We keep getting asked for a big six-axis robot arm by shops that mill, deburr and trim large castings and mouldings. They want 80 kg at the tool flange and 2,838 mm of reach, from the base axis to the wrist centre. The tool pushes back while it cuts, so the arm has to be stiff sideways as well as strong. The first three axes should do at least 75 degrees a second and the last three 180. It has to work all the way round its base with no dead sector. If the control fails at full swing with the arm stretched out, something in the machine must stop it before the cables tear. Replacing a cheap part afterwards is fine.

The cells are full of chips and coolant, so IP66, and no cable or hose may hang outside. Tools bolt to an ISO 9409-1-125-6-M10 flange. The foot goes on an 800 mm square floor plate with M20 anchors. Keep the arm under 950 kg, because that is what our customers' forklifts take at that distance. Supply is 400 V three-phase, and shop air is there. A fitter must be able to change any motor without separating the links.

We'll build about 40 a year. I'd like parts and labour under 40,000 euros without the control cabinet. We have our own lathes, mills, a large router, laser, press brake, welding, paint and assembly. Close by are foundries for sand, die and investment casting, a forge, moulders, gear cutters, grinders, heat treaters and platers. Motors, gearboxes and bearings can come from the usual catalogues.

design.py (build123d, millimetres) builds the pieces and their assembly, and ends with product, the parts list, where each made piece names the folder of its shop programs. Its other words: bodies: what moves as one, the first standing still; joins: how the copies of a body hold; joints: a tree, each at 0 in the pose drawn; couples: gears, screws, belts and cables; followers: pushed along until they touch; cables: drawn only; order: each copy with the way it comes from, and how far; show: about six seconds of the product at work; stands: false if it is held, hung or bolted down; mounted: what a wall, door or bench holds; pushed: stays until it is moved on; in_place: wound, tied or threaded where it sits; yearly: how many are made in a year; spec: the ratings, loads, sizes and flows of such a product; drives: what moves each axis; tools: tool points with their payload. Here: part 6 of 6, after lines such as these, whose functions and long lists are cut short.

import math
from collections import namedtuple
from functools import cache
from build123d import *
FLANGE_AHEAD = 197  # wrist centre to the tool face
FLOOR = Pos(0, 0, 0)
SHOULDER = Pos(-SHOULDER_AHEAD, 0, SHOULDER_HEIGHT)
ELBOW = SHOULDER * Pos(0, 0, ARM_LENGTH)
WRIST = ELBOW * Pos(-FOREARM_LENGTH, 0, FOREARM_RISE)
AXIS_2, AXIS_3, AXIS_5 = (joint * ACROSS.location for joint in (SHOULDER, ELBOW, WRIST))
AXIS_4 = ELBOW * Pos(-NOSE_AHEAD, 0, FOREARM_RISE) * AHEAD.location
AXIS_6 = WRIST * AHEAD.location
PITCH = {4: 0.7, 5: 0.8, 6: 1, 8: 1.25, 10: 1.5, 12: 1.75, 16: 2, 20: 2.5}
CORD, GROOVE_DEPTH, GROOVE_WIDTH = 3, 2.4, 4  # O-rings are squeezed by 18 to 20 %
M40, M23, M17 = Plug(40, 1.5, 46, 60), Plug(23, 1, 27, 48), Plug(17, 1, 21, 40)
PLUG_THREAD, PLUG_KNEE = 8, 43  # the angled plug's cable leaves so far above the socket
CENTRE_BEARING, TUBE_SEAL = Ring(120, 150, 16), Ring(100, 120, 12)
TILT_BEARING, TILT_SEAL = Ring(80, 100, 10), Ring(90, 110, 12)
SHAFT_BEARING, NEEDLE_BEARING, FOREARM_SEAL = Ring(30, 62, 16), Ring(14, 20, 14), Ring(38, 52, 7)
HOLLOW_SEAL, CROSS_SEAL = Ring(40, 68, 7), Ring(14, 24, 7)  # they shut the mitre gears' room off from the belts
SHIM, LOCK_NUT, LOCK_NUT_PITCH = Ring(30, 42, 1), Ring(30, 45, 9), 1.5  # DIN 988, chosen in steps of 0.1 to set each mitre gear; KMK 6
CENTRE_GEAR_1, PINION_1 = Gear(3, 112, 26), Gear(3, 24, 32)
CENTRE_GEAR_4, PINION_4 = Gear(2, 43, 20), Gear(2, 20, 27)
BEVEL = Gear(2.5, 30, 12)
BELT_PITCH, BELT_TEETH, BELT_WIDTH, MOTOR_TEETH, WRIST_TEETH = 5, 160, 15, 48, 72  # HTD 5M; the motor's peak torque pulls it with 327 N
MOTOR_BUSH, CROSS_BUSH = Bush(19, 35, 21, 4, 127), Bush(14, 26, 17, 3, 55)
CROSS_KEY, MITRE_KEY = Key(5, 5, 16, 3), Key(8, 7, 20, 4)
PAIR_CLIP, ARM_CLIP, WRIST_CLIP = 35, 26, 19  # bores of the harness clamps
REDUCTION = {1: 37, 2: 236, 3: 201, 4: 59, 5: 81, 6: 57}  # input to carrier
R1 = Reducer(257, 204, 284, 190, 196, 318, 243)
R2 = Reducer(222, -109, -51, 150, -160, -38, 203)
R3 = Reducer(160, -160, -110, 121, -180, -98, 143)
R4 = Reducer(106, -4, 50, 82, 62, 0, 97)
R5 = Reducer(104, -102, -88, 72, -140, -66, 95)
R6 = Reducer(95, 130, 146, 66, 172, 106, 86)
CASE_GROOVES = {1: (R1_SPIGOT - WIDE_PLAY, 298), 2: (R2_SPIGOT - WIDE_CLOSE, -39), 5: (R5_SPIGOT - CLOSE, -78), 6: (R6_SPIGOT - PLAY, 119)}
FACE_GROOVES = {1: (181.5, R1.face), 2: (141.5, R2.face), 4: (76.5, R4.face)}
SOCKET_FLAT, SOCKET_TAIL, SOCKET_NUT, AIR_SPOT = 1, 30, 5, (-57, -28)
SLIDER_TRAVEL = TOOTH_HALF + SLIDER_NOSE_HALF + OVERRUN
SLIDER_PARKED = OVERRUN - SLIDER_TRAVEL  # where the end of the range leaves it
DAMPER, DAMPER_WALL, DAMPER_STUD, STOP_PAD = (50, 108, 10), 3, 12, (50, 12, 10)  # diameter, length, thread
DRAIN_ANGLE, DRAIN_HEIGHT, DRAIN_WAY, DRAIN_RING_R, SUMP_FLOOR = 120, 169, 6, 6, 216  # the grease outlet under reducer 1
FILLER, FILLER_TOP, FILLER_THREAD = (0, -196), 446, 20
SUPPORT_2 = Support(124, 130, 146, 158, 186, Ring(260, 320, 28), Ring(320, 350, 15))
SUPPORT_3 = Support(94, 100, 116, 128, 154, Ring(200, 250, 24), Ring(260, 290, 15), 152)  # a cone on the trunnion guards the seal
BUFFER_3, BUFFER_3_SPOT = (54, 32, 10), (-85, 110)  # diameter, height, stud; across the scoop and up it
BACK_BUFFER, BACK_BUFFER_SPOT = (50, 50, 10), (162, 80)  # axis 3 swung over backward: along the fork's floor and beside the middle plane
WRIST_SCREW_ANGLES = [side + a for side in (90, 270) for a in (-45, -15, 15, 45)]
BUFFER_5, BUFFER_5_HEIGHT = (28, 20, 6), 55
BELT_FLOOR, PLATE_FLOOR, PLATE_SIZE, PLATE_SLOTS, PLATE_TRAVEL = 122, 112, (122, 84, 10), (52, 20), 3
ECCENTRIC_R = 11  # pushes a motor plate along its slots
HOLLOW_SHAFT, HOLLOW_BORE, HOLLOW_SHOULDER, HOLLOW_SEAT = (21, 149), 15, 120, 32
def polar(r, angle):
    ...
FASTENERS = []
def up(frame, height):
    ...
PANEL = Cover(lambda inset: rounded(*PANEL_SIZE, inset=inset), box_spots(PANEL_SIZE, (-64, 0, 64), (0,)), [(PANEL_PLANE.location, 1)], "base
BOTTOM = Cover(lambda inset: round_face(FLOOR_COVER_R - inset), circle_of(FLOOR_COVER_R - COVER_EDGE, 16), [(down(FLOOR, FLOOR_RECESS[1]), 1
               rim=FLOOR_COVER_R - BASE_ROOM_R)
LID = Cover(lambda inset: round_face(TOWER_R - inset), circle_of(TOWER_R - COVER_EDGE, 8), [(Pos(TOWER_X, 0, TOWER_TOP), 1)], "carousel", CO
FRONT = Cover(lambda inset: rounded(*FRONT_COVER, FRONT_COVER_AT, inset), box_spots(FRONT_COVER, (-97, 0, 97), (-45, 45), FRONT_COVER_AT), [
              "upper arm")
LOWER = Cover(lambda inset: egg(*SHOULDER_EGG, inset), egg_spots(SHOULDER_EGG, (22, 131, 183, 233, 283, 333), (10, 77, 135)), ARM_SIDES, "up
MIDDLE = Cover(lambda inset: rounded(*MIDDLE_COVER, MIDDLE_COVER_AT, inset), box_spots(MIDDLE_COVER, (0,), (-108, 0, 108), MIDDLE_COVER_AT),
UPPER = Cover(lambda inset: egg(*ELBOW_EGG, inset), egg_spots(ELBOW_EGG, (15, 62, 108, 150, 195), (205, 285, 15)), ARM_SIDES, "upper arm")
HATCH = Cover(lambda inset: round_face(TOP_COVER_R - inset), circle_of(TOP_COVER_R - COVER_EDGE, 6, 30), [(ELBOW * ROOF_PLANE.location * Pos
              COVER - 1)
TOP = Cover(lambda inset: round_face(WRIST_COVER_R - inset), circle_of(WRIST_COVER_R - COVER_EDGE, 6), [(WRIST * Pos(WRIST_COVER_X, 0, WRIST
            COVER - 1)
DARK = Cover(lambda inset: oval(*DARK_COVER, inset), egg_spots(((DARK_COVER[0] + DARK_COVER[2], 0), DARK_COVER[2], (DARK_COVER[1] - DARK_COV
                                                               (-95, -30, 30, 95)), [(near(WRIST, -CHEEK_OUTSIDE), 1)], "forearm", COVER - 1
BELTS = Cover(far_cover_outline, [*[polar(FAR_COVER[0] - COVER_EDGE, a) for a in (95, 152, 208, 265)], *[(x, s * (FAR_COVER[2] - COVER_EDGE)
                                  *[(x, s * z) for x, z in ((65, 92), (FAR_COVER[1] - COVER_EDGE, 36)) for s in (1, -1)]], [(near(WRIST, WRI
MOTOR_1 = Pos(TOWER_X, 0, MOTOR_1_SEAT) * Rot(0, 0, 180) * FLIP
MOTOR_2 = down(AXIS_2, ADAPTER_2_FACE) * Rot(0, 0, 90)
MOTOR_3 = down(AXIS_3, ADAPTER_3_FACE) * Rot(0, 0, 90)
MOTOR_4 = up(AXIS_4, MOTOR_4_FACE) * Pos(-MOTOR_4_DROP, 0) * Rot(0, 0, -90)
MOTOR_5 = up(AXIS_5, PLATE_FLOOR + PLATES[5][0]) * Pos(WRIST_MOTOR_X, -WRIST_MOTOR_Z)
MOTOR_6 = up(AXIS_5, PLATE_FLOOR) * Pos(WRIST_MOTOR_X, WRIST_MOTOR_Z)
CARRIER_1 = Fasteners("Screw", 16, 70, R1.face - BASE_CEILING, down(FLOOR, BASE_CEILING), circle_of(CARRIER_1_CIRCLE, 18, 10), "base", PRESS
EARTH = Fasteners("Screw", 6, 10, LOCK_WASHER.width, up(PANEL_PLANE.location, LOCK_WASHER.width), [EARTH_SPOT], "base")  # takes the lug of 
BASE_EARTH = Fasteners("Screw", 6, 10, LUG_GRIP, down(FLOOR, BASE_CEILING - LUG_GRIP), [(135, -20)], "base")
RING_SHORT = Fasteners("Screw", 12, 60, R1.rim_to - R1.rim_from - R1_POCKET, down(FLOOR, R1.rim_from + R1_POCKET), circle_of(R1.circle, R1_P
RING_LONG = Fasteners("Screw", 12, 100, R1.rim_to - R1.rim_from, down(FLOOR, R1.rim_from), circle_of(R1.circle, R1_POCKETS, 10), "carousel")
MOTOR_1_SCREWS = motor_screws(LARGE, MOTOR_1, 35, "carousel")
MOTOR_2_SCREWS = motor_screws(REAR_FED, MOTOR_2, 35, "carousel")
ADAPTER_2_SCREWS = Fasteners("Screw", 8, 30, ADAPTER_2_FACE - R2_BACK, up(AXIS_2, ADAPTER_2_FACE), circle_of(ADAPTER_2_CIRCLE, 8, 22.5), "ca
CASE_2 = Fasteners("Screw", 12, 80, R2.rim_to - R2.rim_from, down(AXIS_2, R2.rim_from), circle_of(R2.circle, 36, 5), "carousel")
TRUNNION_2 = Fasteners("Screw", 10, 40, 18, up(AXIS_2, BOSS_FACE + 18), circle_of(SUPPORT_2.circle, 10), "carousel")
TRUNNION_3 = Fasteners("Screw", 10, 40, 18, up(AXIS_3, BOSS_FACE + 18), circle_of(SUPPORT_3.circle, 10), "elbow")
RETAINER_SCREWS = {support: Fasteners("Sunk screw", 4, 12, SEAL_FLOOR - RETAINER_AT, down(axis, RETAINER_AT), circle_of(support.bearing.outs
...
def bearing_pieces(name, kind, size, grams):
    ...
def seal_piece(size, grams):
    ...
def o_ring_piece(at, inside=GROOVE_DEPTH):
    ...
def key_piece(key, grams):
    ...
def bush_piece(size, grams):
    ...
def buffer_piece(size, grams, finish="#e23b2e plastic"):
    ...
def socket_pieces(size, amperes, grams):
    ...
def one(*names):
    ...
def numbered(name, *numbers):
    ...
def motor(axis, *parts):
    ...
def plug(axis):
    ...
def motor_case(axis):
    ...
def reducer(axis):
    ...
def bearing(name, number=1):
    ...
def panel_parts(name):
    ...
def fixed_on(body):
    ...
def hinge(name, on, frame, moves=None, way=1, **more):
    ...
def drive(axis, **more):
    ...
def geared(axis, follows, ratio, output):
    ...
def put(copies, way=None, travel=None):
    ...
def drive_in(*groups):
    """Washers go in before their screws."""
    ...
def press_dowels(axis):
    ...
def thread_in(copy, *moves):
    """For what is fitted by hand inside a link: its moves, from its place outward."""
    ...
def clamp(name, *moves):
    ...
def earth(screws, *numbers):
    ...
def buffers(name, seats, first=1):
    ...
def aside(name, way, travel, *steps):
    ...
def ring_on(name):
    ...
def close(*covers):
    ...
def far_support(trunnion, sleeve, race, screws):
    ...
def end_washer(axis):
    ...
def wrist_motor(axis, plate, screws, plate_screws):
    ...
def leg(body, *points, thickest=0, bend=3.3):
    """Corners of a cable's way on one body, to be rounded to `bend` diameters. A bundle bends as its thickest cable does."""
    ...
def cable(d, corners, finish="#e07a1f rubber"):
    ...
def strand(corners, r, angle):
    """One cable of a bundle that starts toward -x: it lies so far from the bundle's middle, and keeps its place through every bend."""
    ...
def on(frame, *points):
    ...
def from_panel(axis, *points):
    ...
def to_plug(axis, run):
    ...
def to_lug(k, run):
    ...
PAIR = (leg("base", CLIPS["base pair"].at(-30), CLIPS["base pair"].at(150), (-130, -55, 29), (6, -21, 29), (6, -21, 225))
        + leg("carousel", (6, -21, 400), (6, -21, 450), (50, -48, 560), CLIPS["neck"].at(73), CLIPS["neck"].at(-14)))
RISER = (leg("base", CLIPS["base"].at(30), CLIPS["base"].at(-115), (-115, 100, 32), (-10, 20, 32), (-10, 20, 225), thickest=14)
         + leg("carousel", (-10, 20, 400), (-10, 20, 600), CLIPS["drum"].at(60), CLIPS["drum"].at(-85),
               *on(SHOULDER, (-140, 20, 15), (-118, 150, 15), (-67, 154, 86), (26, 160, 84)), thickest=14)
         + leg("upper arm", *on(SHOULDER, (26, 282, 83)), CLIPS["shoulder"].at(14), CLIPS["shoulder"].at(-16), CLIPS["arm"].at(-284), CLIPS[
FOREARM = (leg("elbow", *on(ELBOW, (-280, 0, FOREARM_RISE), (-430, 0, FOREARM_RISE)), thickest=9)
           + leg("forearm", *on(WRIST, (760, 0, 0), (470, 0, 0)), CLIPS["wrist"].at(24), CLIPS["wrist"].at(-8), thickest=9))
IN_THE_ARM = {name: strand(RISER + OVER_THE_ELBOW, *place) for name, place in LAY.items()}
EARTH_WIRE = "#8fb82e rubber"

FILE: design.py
def to_the_wrist(low, high, place, *points):
    return leg("elbow", *on(ELBOW, low, high), thickest=9) + strand(FOREARM, *place) + leg("forearm", *on(WRIST, *points))


CABLES = [
    cable(17, from_panel(1) + strand(PAIR, 8.7, 205) + leg("carousel", (53, 118, 653), *to_plug(1, 58))),
    cable(17, from_panel(2) + strand(PAIR, 8.7, 25) + leg("carousel", (38, 104, 645), *on(SHOULDER, (190, 110, 20), (112, 134, -64)), *to_plug(2, 54))),
    cable(14, from_panel(3) + IN_THE_ARM[3] + leg("elbow", *on(ELBOW, (-164, -52, -73), (-130, -45, 122)), *to_plug(3, 50))),
    cable(9, from_panel(4) + IN_THE_ARM[4] + leg("elbow", *on(ELBOW, (-169, -40, -84), (-224, -88, -5)), *to_plug(4, 32))),
    cable(9, from_panel(5, (100, 120, 125)) + IN_THE_ARM[5] + to_the_wrist((-174.5, -24, -69), (-172, -5, 122), (4.8, 105), (336, 88, 5)) + leg("forearm", *to_plug(5, 36))),
    cable(9, from_panel(6, (100, 104, 105)) + IN_THE_ARM[6] + to_the_wrist((-177.5, -40, -79), (-185, -5, 108), (4.8, -105), (336, 88, -5)) + leg("forearm", *to_plug(6, 36))),
    cable(5, leg("base", *to_lug(0, 30)[::-1]) + IN_THE_ARM["earth"][:len(RISER)] + leg("upper arm", *to_lug(1, 25)), EARTH_WIRE),
    cable(5, leg("upper arm", *to_lug(2, 25)[::-1]) + IN_THE_ARM["earth"][len(RISER):] + to_the_wrist((-168.5, -24, -65), (-160, 8, 115), (6, 0))
          + leg("forearm", *to_lug(3, 18)), EARTH_WIRE),
]


product = {
    "name": "Six-axis industrial robot arm, 80 kg payload, 2,838 mm reach",
    "yearly": 40,
    "pieces": {
        **made(CAST, BLACK_PAINT, "Base", "Tilt housing"),
        **made(CAST, LINK_PAINT, "Carousel", "Near arm half", "Far arm half", "Elbow housing", "Forearm tube", "Wrist body"),
        **made(BAR, LINK_PAINT, "Wrist cheek", "Gear case", "Rear cap"),
        **made(BAR, "aluminium", "Motor plate", "Raised motor plate", "Shoulder adapter", "Elbow adapter"),
        **made(SHEET, COVER_PAINT, *[name for name, _ in COVERS]),
        **made(SHEET, BLACK_PAINT, "Connector panel"),
        **made(SHEET, "#454547 paint", "Wrist side cover"),
        **made("rubber NBR", "black rubber", *[name for _, name in COVERS]),
        **made(ACETAL, "black plastic", "Lobed cap", "Cap button", "Cable sleeve", "Shoulder sleeve"),
        **made(ALLOY_STEEL, "bright steel", "Base cable tube", "Forearm cable tube", "Hollow shaft", "Bearing spacer"),
        **made(ALLOY_STEEL, "#d9d7d2 nickel", "Tool flange", "Shoulder trunnion", "Trunnion", "Tilt trunnion"),
        **made(HARD_PLATE, "blackened steel", "Pressure ring 1", "Pressure ring 2", "Pressure ring 4", "End washer 1", "End washer 4", "End washer 6"),
        **made(PLATE_STEEL, "blackened steel", "Shoulder retainer", "Elbow retainer"),
        **made(HARD_PLATE, BLACK_PAINT, "Stop slider"),
        **made(ALLOY_STEEL, "blackened steel", "Stop dog", "Stop block", "Forearm stop", "Forearm dog"),
        **made(GEAR_STEEL, "ground steel", "Centre gear 1", "Pinion 1", "Centre gear 4", "Pinion 4"),
        **made(SHAFT_STEEL, "ground steel", "Cross shaft"),
        **made(BAR, "aluminium", "Loop tray"),
        **{name: piece for size in MOTOR_NAMES for name, piece in motor_pieces(size).items()},
        **{name: piece for axis, size in enumerate((R1, R2, R3, R4, R5, R6), 1) for name, piece in reducer_pieces(axis, size).items()},
        **bearing_pieces("Centre bearing", "thin section ball bearing 61824-2RS C3", CENTRE_BEARING, 560),
        **bearing_pieces("Shoulder bearing", "cylindrical roller bearing NU1852 C5", SUPPORT_2.bearing, 4900),
        **bearing_pieces("Trunnion bearing", "cylindrical roller bearing NU1840 C5", SUPPORT_3.bearing, 2600),
        **bearing_pieces("Tilt bearing", "thin section ball bearing 61816-2RS C5", TILT_BEARING, 150),
        **bearing_pieces("Shaft bearing", "ball bearing 6206-2RS", SHAFT_BEARING, 200),  # the belts load the outer one with 1.3 kN: over 20,000 h at top speed
        "Needle bearing": bought("drawn cup needle bearing HK1414-RS, 14 x 20 x 14, sealed", "bearing steel", "bright steel", 12),
        "Tube seal": seal_piece(TUBE_SEAL, 90),
        "Shoulder seal": seal_piece(SUPPORT_2.seal, 400),
        "Trunnion seal": seal_piece(SUPPORT_3.seal, 330),
        "Tilt seal": seal_piece(TILT_SEAL, 83),
        "Forearm seal": seal_piece(FOREARM_SEAL, 12),
        "Hollow shaft seal": seal_piece(HOLLOW_SEAL, 28),
        "Cross shaft seal": seal_piece(CROSS_SEAL, 4),
        **{f"Case {axis} O-ring": o_ring_piece(at) for axis, at in CASE_GROOVES.items()},
        **{f"Carrier {axis} O-ring": o_ring_piece(at, CORD / 2) for axis, at in FACE_GROOVES.items()},
        "Drain O-ring": o_ring_piece((DRAIN_RING_R, R1.face), CORD / 2),
        "Cable tube O-ring": o_ring_piece(CABLE_TUBE_1_GROOVE),
        "Button O-ring": o_ring_piece(BUTTON_GROOVE),
        "Shoulder adapter O-ring": o_ring_piece(ADAPTER_2_GROOVE),
        "Elbow adapter O-ring": o_ring_piece(ADAPTER_3_GROOVE),
        "Shoulder trunnion O-ring": o_ring_piece(trunnion_groove(SUPPORT_2)),
        "Trunnion O-ring": o_ring_piece(trunnion_groove(SUPPORT_3)),

        "Gear case O-ring": o_ring_piece(GEAR_CASE_GROOVE),
        "Rear cap O-ring": o_ring_piece(REAR_LID_GROOVE),
        "Tilt trunnion O-ring": o_ring_piece(TILT_TRUNNION_GROOVE),
        "Motor pulley": bought(f"timing pulley HTD 5M, {MOTOR_TEETH} teeth, 15 mm belt, flanged, bore {MOTOR_BUSH.outside}", "aluminium", "aluminium", 195),
        "Cross shaft pulley": bought(f"timing pulley HTD 5M, {WRIST_TEETH} teeth, 15 mm belt, bore {CROSS_BUSH.outside}", "aluminium", "aluminium", 495),
        "Hollow shaft pulley": bought(f"timing pulley HTD 5M, {WRIST_TEETH} teeth, 15 mm belt, bore {HOLLOW_SEAT}, recessed, with six counterbored holes", "aluminium", "aluminium", 435),
        "Motor locking bush": bush_piece(MOTOR_BUSH, 100),
        "Cross locking bush": bush_piece(CROSS_BUSH, 45),
        "Lock nut": bought(f"slotted lock nut KMK 6 with locking insert, M{LOCK_NUT.bore}x{LOCK_NUT_PITCH}, {LOCK_NUT.outside} x {LOCK_NUT.width}", "steel", "bright steel", 55,
                           threads=thread(False, LOCK_NUT.bore, LOCK_NUT_PITCH, LOCK_NUT.width)),
        "Shim": bought(f"shim ring DIN 988, {SHIM.bore} x {SHIM.outside} x {SHIM.width}", "steel", "bright steel", 5),
        "Toothed belt": bought(f"timing belt round-tooth 5 mm, 15 wide, endless, {BELT_PITCH * BELT_TEETH} long, {BELT_TEETH} teeth, polyurethane with steel cords, for 600 N of pull",
                               "polyurethane", "black rubber", 55, flexible=True),
        "Belt eccentric": bought(f"eccentric adjusting washer with hexagon, for M6, {2 * ECCENTRIC_R} across, {PLATE_TRAVEL} off centre", "steel", "blackened steel", 20),
        "Mitre gear": bought(f"hardened mitre gear, module {BEVEL.module}, {BEVEL.teeth} teeth, bore {SHAFT_BEARING.bore}, keyway", "steel", "ground steel", 460),
        "Key": key_piece(CROSS_KEY, 3),
        "Mitre gear key": key_piece(MITRE_KEY, 8),
        "Stop damper": bought(f"steel deformation damper {DAMPER[0]} x {DAMPER[1]} for one crash, 100 kN over 70 mm, 7 kJ, with stud and tapped hole M{DAMPER[2]}", "steel", "blackened steel", 500,
                              threads=thread(True, DAMPER[2], PITCH[DAMPER[2]], -DAMPER_STUD) + thread(False, STOP_PAD[2], PITCH[STOP_PAD[2]], -1.6 * STOP_PAD[2], up(FLOOR, DAMPER[1]))),
        "Stop pad": buffer_piece(STOP_PAD, 60, "black rubber"),
        "Shoulder buffer": buffer_piece(BUFFER_3, 95, "black rubber"),
        "Elbow buffer": buffer_piece(BUFFER_3, 95),
        "Back buffer": buffer_piece(BACK_BUFFER, 125),
        "Wrist buffer": buffer_piece(BUFFER_5, 18),
        **{f"Cable clip {bore}": bought(f"rubber-lined harness clamp, {bore} mm bore, for one M6 screw", "steel", "zinc steel", round(0.75 * bore)) for bore in (PAIR_CLIP, ARM_CLIP, WRIST_CLIP)},
        "Cable lug": bought("ring cable lug DIN46234 6-6, for M6 and 6 mm2", "copper", "tin", 2),
        "Lock washer": bought("spring lock washer M6, DIN 127 B, 6.1 x 11.8 x 1.6", "spring steel", "zinc steel", 0.8),
        **socket_pieces(M40, 70, (260, 24)),
        **socket_pieces(M23, 30, (75, 9)),
        "Plug M40": bought("M40 hybrid cable plug, angled, keyed, 630 V 70 A", "brass", "nickel", 420, threads=thread(False, M40.thread, M40.pitch, PLUG_THREAD + 1)),
        "Plug M17": bought("M17 hybrid cable plug, keyed, 630 V 14 A", "brass", "nickel", 55, threads=thread(False, M17.thread, 1, PLUG_THREAD + 1)),
        "Air inlet": bought("preset miniature pressure regulator 0.2 bar with 0.5 mm throttle, M10x1, push-in for 8 mm hose", "brass", "nickel", 95, threads=thread(True, 10, 1, -8)),
        "Filler plug": bought("hexagon head screw plug DIN 910 M20x1.5", "steel", "zinc steel", 70, threads=thread(True, FILLER_THREAD, 1.5, -14)),
        "Relief valve": bought("pressure relief valve 0.3 bar, M12x1.5", "brass", "nickel", 70, threads=thread(True, 12, 1.5, -8)),
        **{group.name: {"bought": STANDARDS[group.kind] + group.name.removeprefix(group.kind), "finish": "bright steel" if group.name.startswith(BRIGHT) else "blackened steel"}
           for group in FASTENERS},
    },
    "bodies": {
        "base": [*one("Base", "Base cable tube", "Cable tube O-ring", "Reducer 1 carrier", "Carrier 1 O-ring", "Pressure ring 1", "Air inlet", "Cable lug"), *numbered("Lock washer", 1, 5),
                 *one("Drain O-ring", "Stop block"), *numbered("Stop damper", 1, 2), *numbered("Stop pad", 1, 2), *panel_parts("Panel socket"), *panel_parts("Socket nut"), *fixed_on("base")],
        "stop slider": one("Stop slider"),
        "carousel": [*one("Carousel", "Filler plug", "Reducer 1 case", "Case 1 O-ring", "Centre bearing outer ring", "Tube seal", "Reducer 2 case", "Case 2 O-ring", "Shoulder adapter",
                          "Shoulder adapter O-ring", "Shoulder trunnion", "Shoulder trunnion O-ring", "Shoulder sleeve", "Shoulder bearing inner ring", "Stop dog"),
                     *motor_case(1), *motor_case(2), *fixed_on("carousel")],
        "upper arm": [*one("Near arm half", "Far arm half", "Reducer 2 carrier", "Carrier 2 O-ring", "Pressure ring 2", "Reducer 3 case", "Elbow buffer", "Relief valve",
                           "Shoulder bearing outer ring", "Shoulder retainer", "Shoulder seal", "Trunnion bearing outer ring", "Elbow retainer", "Trunnion seal"),
                      *numbered("Shoulder buffer", 1, 2, 3, 4), *numbered("Back buffer", 1, 2), *numbered("Cable lug", 2, 3), *numbered("Lock washer", 2, 3), *fixed_on("upper arm")],
        "elbow": [*one("Elbow housing", "Rear cap", "Rear cap O-ring", "Reducer 3 carrier", "Elbow adapter", "Elbow adapter O-ring", "Gear case", "Gear case O-ring", "Forearm cable tube",
                       "Reducer 4 case", "Trunnion", "Trunnion O-ring", "Cable sleeve", "Loop tray", "Trunnion bearing inner ring", "Forearm stop"), *numbered("Wrist buffer", 3, 4), *motor_case(3), *motor_case(4), *fixed_on("elbow")],
        "forearm": [*one("Forearm tube", "Forearm dog", "Reducer 4 carrier", "Carrier 4 O-ring", "Pressure ring 4", "Forearm seal", "Wrist body", "Wrist cheek", "Lobed cap", "Cap button", "Button O-ring",
                         "Reducer 5 carrier", "Tilt seal", "Tilt bearing outer ring", "Raised motor plate", "Motor plate"), "Cable lug-4", "Lock washer-4",
                    *[copy for name in ("Wrist buffer", "Belt eccentric", "Toothed belt") for copy in numbered(name, 1, 2)], *motor_case(5), *motor_case(6), *fixed_on("forearm")],
        "tilt": [*one("Tilt housing", "Tilt trunnion", "Tilt trunnion O-ring", "Tilt bearing inner ring", "Reducer 5 case", "Case 5 O-ring", "Reducer 6 case", "Case 6 O-ring",
                      "Hollow shaft seal", "Shaft bearing outer ring"), "Shaft bearing outer ring-2", *fixed_on("tilt")],
        "flange": [*one("Tool flange", "Reducer 6 carrier"), *fixed_on("flange")],
        "input 1": one("Reducer 1 input", "Centre gear 1", "Centre bearing inner ring"),
        "rotor 1": motor(1, "rotor") + one("Pinion 1", "End washer 1") + fixed_on("rotor 1"),
        "rotor 2": motor(2, "rotor") + one("Reducer 2 input"),
        "rotor 3": motor(3, "rotor") + one("Reducer 3 input"),
        "input 4": one("Reducer 4 input", "Centre gear 4"),
        "rotor 4": motor(4, "rotor") + one("Pinion 4", "End washer 4") + fixed_on("rotor 4"),
        "input 5": one("Reducer 5 input", "Cross shaft", "Key", "Cross shaft pulley", "Cross locking bush"),
        "rotor 5": [*motor(5, "rotor"), "Motor pulley-1", "Motor locking bush-1"],
        "input 6": ["Reducer 6 input-1", "Mitre gear-2", "Mitre gear key-2", "Shim-2", "End washer 6-1", *fixed_on("input 6")],
        "hollow shaft": [*one("Hollow shaft", "Hollow shaft pulley", "Mitre gear", "Mitre gear key", "Shim", "Lock nut", "Bearing spacer", "Needle bearing", "Cross shaft seal"),
                         *numbered("Shaft bearing inner ring", 1, 2), *fixed_on("hollow shaft")],
        "rotor 6": [*motor(6, "rotor"), "Motor pulley-2", "Motor locking bush-2"],
    },
    # Anaerobic flange sealant closes the joint faces that have no O-ring or gasket: between the arm's halves, on both sides of reducer 3, under reducer 4,
    # between tube and wrist, under the cheek, and under motors 1 to 4. It also lies under the trunnions of axes 2 and 3, whose screw holes are outside their O-rings.
    # Each ball bearing is pressed on one ring only, and its other ring slides.
    "joins": [[*one("Shoulder sleeve", "Shoulder trunnion"), "snap"], [*one("Cable sleeve", "Trunnion"), "snap"],
              *[["Cross locking bush-1", other, "clamp"] for other in one("Cross shaft", "Cross shaft pulley")],
              *[[f"Motor locking bush-{k}", other, "clamp"] for k in (1, 2) for other in (*motor(k + 4, "rotor"), f"Motor pulley-{k}")]] + [
        [a, b, "press"] for a, b in [
            one("Base cable tube", "Base"), one("Forearm cable tube", "Gear case"), one("Button O-ring", "Wrist cheek"), one("Needle bearing", "Hollow shaft"),
            one("Tube seal", "Carousel"), one("Tilt seal", "Wrist body"), one("Forearm seal", "Reducer 4 carrier"),
            one("Hollow shaft seal", "Tilt trunnion"), one("Cross shaft seal", "Hollow shaft"), *[(f"Pinion {axis}-1", *motor(axis, "rotor")) for axis in (1, 4)],
            *[one(name, "Far arm half") for name in ("Shoulder seal", "Trunnion seal", "Shoulder bearing outer ring", "Trunnion bearing outer ring")],
            one("Shoulder bearing inner ring", "Shoulder trunnion"), one("Trunnion bearing inner ring", "Trunnion"),
            one("Centre bearing inner ring", "Reducer 1 input"), one("Tilt bearing outer ring", "Wrist body"), *[(ring, "Hollow shaft-1") for ring in numbered("Shaft bearing inner ring", 1, 2)],
            one("Centre gear 1", "Reducer 1 input"), one("Centre gear 4", "Reducer 4 input"), one("Cross shaft", "Reducer 5 input"),
            *[(copy, f"{holder}-1") for holder, pins in PINS_IN.items() for copy in pins.copies]]],
    # On a pedestal, where the elbow can dip below the foot, the controller ends axis 2 at 147 degrees while the arm is over the hard stop of axis 1.
    "joints": [
        hinge("axis 1", "base", FLOOR, "carousel", range=[-180, 180]),
        hinge("axis 2", "carousel", AXIS_2, "upper arm", -1, range=[-37, 153]),
        hinge("axis 3", "upper arm", AXIS_3, "elbow", -1, range=[-164, 56]),
        hinge("axis 4", "elbow", AXIS_4, "forearm", range=[-150, 150]),
        hinge("axis 5", "forearm", AXIS_5, "tilt", -1, range=[-120, 120]),
        hinge("axis 6", "tilt", AXIS_6, "flange", range=[-360, 360]),
        hinge("stop slider", "base", FLOOR, range=[-SLIDER_TRAVEL - SLIDER_PARKED, SLIDER_TRAVEL - SLIDER_PARKED]),
        hinge("input 1", "carousel", FLOOR), hinge("rotor 1", "carousel", MOTOR_1, way=-1),
        hinge("rotor 2", "carousel", MOTOR_2), hinge("rotor 3", "elbow", MOTOR_3),
        hinge("input 4", "elbow", AXIS_4), hinge("rotor 4", "elbow", MOTOR_4),
        hinge("input 5", "forearm", AXIS_5), hinge("rotor 5", "forearm", MOTOR_5),
        hinge("input 6", "tilt", AXIS_6), hinge("hollow shaft", "tilt", AXIS_5), hinge("rotor 6", "forearm", MOTOR_6),
    ],
    "couples": [
        geared(1, "input 1", -REDUCTION[1], "carrier"),
        {"follows": "rotor 1", "drive": "input 1", "ratio": -CENTRE_GEAR_1.teeth / PINION_1.teeth, "between": one("Pinion 1", "Centre gear 1")},
        geared(2, "rotor 2", REDUCTION[2], "carrier"),
        geared(3, "rotor 3", REDUCTION[3] - 1, "carrier"),
        geared(4, "input 4", REDUCTION[4], "carrier"),
        {"follows": "rotor 4", "drive": "input 4", "ratio": -CENTRE_GEAR_4.teeth / PINION_4.teeth, "between": one("Pinion 4", "Centre gear 4")},
        geared(5, "input 5", REDUCTION[5] - 1, "case"),
        {"follows": "rotor 5", "drive": "input 5", "between": one("Motor pulley", "Cross shaft pulley"), "belt": "Toothed belt-1"},
        geared(6, "input 6", REDUCTION[6], "carrier"),
        {"follows": "hollow shaft", "drive": "input 6", "ratio": -1, "between": ["Mitre gear-1", "Mitre gear-2"]},
        {"follows": "rotor 6", "drive": "hollow shaft", "between": ["Motor pulley-2", "Hollow shaft pulley-1"], "belt": "Toothed belt-2"},
    ],
    "followers": [{"joint": "stop slider", "between": one("Stop slider", "Stop dog"), "pushed": True}],
    # Motor 6 drives past axis 5, so it turns with that axis too; its couple counts only the turn of axis 6
    "drives": [*[drive(axis) for axis in range(1, 6)], drive(6, **{"with": "axis 5"})],
    "tools": [{"on": "Tool flange-1", "at": list(up(AXIS_6, FLANGE_AHEAD).position), "payload_kg": 80}],
    # Supply: the cabinet, which is not drawn, holds the main switch, 50 A fuses, six amplifiers on 400 V three-phase, and a fused 24 V 10 A supply for the brakes.
    # Its stop button, guard door and enabling switch take the torque off all amplifiers on two channels, and the brakes close.
    # Each motor has one shielded hybrid cable from a panel socket to its plug: three phases and earth, a brake pair, and a pair for encoder and winding probe.
    #   motors 1 and 2: amplifiers 1 and 2, 25 A rated, 63 A peak; plugs 70 A; 4 x 4 mm2, 17 across; brakes 24 V 1.3 A; encoders 9 V 0.2 A from the amplifier
    #   motor 3: amplifier 3, 14.5 A rated, 38 A peak; plugs 70 A; 4 x 2.5 mm2, 14 across; brake 24 V 0.9 A; encoder 9 V 0.2 A
    #   motors 4 to 6: amplifiers 4 to 6, 3.5 A rated, 10.5 A peak; plugs 30 and 14 A; 4 x 0.75 mm2, 9 across; brakes 24 V 0.5 A; encoders 9 V 0.2 A
    # The cabinet's earth lead goes under the screw on the connector box. Carousel and elbow are earthed through motors 1 and 4, which stand on bare metal.
    # Green and yellow wires of 6 mm2 join the base to the upper arm, and the upper arm to the wrist body, with a screw of their own on bare metal at each end.
    # The cables are rated for 180 degrees of twist a metre; over axes 2 and 3 they roll in loops. They are drawn in from the base as the arm is built, and get their plug shells afterwards.
    "cables": CABLES,
    # The base stands on a trestle until its floor cover is on. The gear rooms are filled with semi-fluid grease, NLGI 00, in which the teeth run.
    # Reducer 1 comes with its hollow input shaft loose: gear and bearing go onto it on the press table, and it is then turned into mesh.
    "order": [
        put("Base-1"), *aside("cable tube", Z, 30, put("Base cable tube-1"), ring_on("Cable tube O-ring-1")),
        *drive_in(DRAIN_1), put("Stop block-1", Z, 20), *drive_in(BLOCK_SCREWS), *buffers("Stop damper", DAMPERS), *buffers("Stop pad", STOP_PADS), put("Stop slider-1", Z, 45),
        *aside("turntable", Z, 240, put("Carousel-1"), put("Tube seal-1", -Z, 140),
               *aside("reducer 1", -Z, 110, put(one("Reducer 1 case", "Reducer 1 carrier")), *press_dowels(1), ring_on("Case 1 O-ring-1"), put("Carrier 1 O-ring-1", -Z, 10),
                      put("Drain O-ring-1", -Z, 10), put("Stop dog-1", -Z, 35), *drive_in(DOG_SCREWS),
                      *aside("input shaft 1", Z, 40, put("Reducer 1 input-1"), put("Centre gear 1-1", Z, 70), put(bearing("Centre bearing"), Z, 20))),
               *drive_in(RING_SHORT, RING_LONG), put("Filler plug-1", Z, 16)),
        put("Pressure ring 1-1", -Z, 170), *drive_in(CARRIER_1), *clamp("base pair"), *clamp("base"), *earth(BASE_EARTH, 1),
        *aside("drive 1", Z, 380, put(motor(1)), put("Pinion 1-1", -Z, 80), *end_washer(1)), *drive_in(MOTOR_1_SCREWS),
        thread_in(plug(1), -12 * X, 30 * Y, -320 * X, 300 * Y), *clamp("neck", (46, 0, 4), 120 * Z),
        *aside("reducer 2", -Y, 80, put(reducer(2)), *press_dowels(2), ring_on("Case 2 O-ring-1"), put("Carrier 2 O-ring-1", -Y, 10), *drive_in(GREASE_2),
               *aside("adapter 2", Y, 20, put("Shoulder adapter-1"), ring_on("Shoulder adapter O-ring-1")), *drive_in(ADAPTER_2_SCREWS)),
        *drive_in(CASE_2), *far_support("Shoulder trunnion", "Shoulder sleeve", "Shoulder bearing", TRUNNION_2),
        *aside("near half", -Y, 60, put("Near arm half-1"), *drive_in(ARM_PINS, PORTS[-1], *HUB_PLUGS), *buffers("Elbow buffer", [ELBOW_BUFFER]),
               *buffers("Back buffer", BACK_BUFFERS[:1])),
        put("Pressure ring 2-1", -Y, 100), *drive_in(CARRIER_2),
        *aside("elbow", Y, 30, put("Elbow housing-1"), *drive_in(COLLAR_PIN), *clamp("keel"),
               put("Loop tray-1", Y, 100), *drive_in(TRAY_SCREWS), *clamp("tray", (-75, 2, -20), 100 * Y),
               *aside("drive 3", -Y, 320, put("Elbow adapter-1"), ring_on("Elbow adapter O-ring-1"), put(motor(3), Y, 70), *drive_in(MOTOR_3_SCREWS),
                      *aside("reducer 3", -Y, 60, put(reducer(3)), *press_dowels(3))),
               *drive_in(CARRIER_3), *far_support("Trunnion", "Cable sleeve", "Trunnion bearing", TRUNNION_3), put(plug(3), PLUGS[3], 10),
               *aside("drive 4", -X, 280, put("Gear case-1"), ring_on("Gear case O-ring-1"), put("Forearm cable tube-1", -X, 130), *drive_in(GREASE_4),
                      *aside("motor 4", X, 60, put(motor(4)), put("Pinion 4-1", -X, 45), *end_washer(4), put(plug(4), PLUGS[4], 12)), *drive_in(MOTOR_4_SCREWS),
                      *aside("reducer 4", -X, 120, put(reducer(4)), *press_dowels(4), put("Forearm seal-1", -X, 10), put("Carrier 4 O-ring-1", -X, 10), put("Centre gear 4-1", X, 25),
                             *drive_in(DRAIN_4)), *drive_in(CASE_4, COLLAR_PLUG)),
               *drive_in(COLLAR_SCREWS, NOSE_PLUG)),
        *drive_in(CASE_3_LONG, CASE_3_SHORT),
        *aside("far half", Y, 220, put("Far arm half-1"), put(one("Shoulder bearing outer ring", "Trunnion bearing outer ring"), -Y, 50),
               put(one("Shoulder retainer", "Elbow retainer"), -Y, 25), *drive_in(*RETAINER_SCREWS.values()), put(one("Shoulder seal", "Trunnion seal"), -Y, 25),
               *clamp("shoulder"), *clamp("arm"), *clamp("elbow hub"), *earth(ARM_EARTH, 2, 3), *drive_in(PORTS[1]), put("Relief valve-1", VALVE, 10),
               *buffers("Shoulder buffer", SHOULDER_BUFFERS), *buffers("Back buffer", BACK_BUFFERS[1:], 2)),
        *drive_in(TIES), *clamp("drum", 6 * Y, -120 * Z, 400 * Y), put(motor(2), Y, 390), *drive_in(MOTOR_2_SCREWS),
        thread_in(plug(2), 10 * X, 100 * Y),
        put("Forearm tube-1", -X, 20), put("Pressure ring 4-1", -X, 410), *drive_in(CARRIER_4, WRIST_PIN),
        put("Forearm stop-1", Z, 30), *drive_in(*STOP_4_SCREWS), *buffers("Wrist buffer", FOREARM_BUFFERS, 3), put("Forearm dog-1", -Z, 30), *drive_in(*DOG_4_SCREWS),

        *aside("wrist", -X, 20, put("Wrist body-1"), put(bearing("Tilt bearing"), -Y, 30), put("Tilt seal-1", -Y, 20), *buffers("Wrist buffer", WRIST_BUFFERS),
               *clamp("wrist"), *earth(WRIST_EARTH, 4),
               *aside("tilt", -Y, 70, put("Tilt housing-1"), *drive_in(*GREASE_5),
                      *aside("tilt trunnion", Y, 60, put("Tilt trunnion-1"), ring_on("Tilt trunnion O-ring-1"),
                             put(bearing("Shaft bearing", 1), -Y, 20), put("Bearing spacer-1", Y, 60), put(bearing("Shaft bearing", 2), Y, 30), put("Hollow shaft seal-1", Y, 10),
                             *aside("hollow shaft", Y, 110, put("Hollow shaft-1"), put("Needle bearing-1", Y, 15), put("Cross shaft seal-1", -Y, 10)),
                             put("Shim-1", -Y, 40), put("Mitre gear key-1", KEYS[0], 6), put("Mitre gear-1", -Y, 40), put("Lock nut-1", -Y, 12)),
                      *drive_in(TILT_SCREWS),
                      *aside("reducer 6", -X, 120, put(reducer(6)), *press_dowels(6), ring_on("Case 6 O-ring-1"), put("Shim-2", X, 30), put("Mitre gear key-2", KEYS[2], 6),
                             put("Mitre gear-2", X, 40), *end_washer(6)), *drive_in(CASE_6),
                      *aside("reducer 5", -Y, 270, put("Cross shaft-1"), put("Key-1", KEYS[1], 6), put(reducer(5), -Y, 30), ring_on("Case 5 O-ring-1"), *press_dowels(5)),
                      *drive_in(CASE_5)),
               *drive_in(CHEEK_PINS), put("Wrist cheek-1", -Y, 20), *drive_in(CHEEK_SCREWS, CARRIER_5), put("Lobed cap-1", -Y, 10),
               *aside("button", -Y, 20, put("Cap button-1"), ring_on("Button O-ring-1")),
               put("Hollow shaft pulley-1", Y, 50), *drive_in(PULLEY_SCREWS), *wrist_motor(5, "Raised motor plate", MOTOR_5_SCREWS, PLATE_5_SCREWS),
               *wrist_motor(6, "Motor plate", MOTOR_6_SCREWS, PLATE_6_SCREWS), put(numbered("Belt eccentric", 1, 2), Y, 65),
               {"put": ["Toothed belt-2"], "in_place": "wound"}, *aside("cross pulley", Y, 30, put("Cross shaft pulley-1"), put("Cross locking bush-1", Y, 25)),
               {"put": ["Toothed belt-1"], "in_place": "wound"}, *drive_in(ECCENTRIC_SCREWS)),
        *[thread_in(copy, -(WRIST_SCREWS.length + 2) * X, (0, *polar(16, 90 - angle)), (40, *polar(100, 90 - angle))) for group in (WRIST_SCREWS.washers, WRIST_SCREWS)
          for copy, angle in zip(group.copies, WRIST_SCREW_ANGLES)],
        put("Tool flange-1", -X, 15), *drive_in(TOOL_SCREWS),
        *aside("rear cap", X, 20, put("Rear cap-1"), ring_on("Rear cap O-ring-1")), *drive_in(REAR_SCREWS),
        put("Panel gasket-1", X, 30), *aside("panel", X, 40, put("Connector panel-1"), put(panel_parts("Panel socket"), -X, 35), put(panel_parts("Socket nut"), X, 25), put("Air inlet-1", X, 12)),
        *drive_in(*PANEL.screws), *close(*[cover for cover in COVERS.values() if cover is not PANEL]), put("Lock washer-5", X, 10), *drive_in(EARTH),
    ],
    "show": [
        {"move": {"axis 1": -35, "axis 2": 38, "axis 3": -18, "axis 5": 70}, "seconds": 1.3},
        {"move": {"axis 2": 52, "axis 3": -22, "axis 4": 40, "axis 5": 62, "axis 6": 200}, "seconds": 0.9},
        {"move": {"axis 1": 10, "axis 2": 5, "axis 3": -25, "axis 4": -40, "axis 5": 20, "axis 6": 40}, "seconds": 1.1},
        {"move": {"axis 1": 80, "axis 2": 35, "axis 3": 5, "axis 4": -100, "axis 5": -65, "axis 6": -200}, "seconds": 1.3},
        {"move": {f"axis {axis}": 0 for axis in range(1, 7)}, "seconds": 1.4},
    ],
    "stands": False,
    "mounted": ["Base-1"],
    # The inlet holds 0.2 bar. Should its regulator fail, the throttle passes 16 l/min of shop air, which the relief valve lets off at 0.3 bar.
    "spec": {"grams": 855000, "volts": 400, "ip": 66, "mates": [["Tool flange-1", "PCD 125"]],
             "flows": [{"of": "air", "bar": 0.3, "in": list((PANEL_FACE * Pos(*AIR_SPOT, 16)).position), "out": list(up(VALVE, 22).position), "bore": 4}]},
}
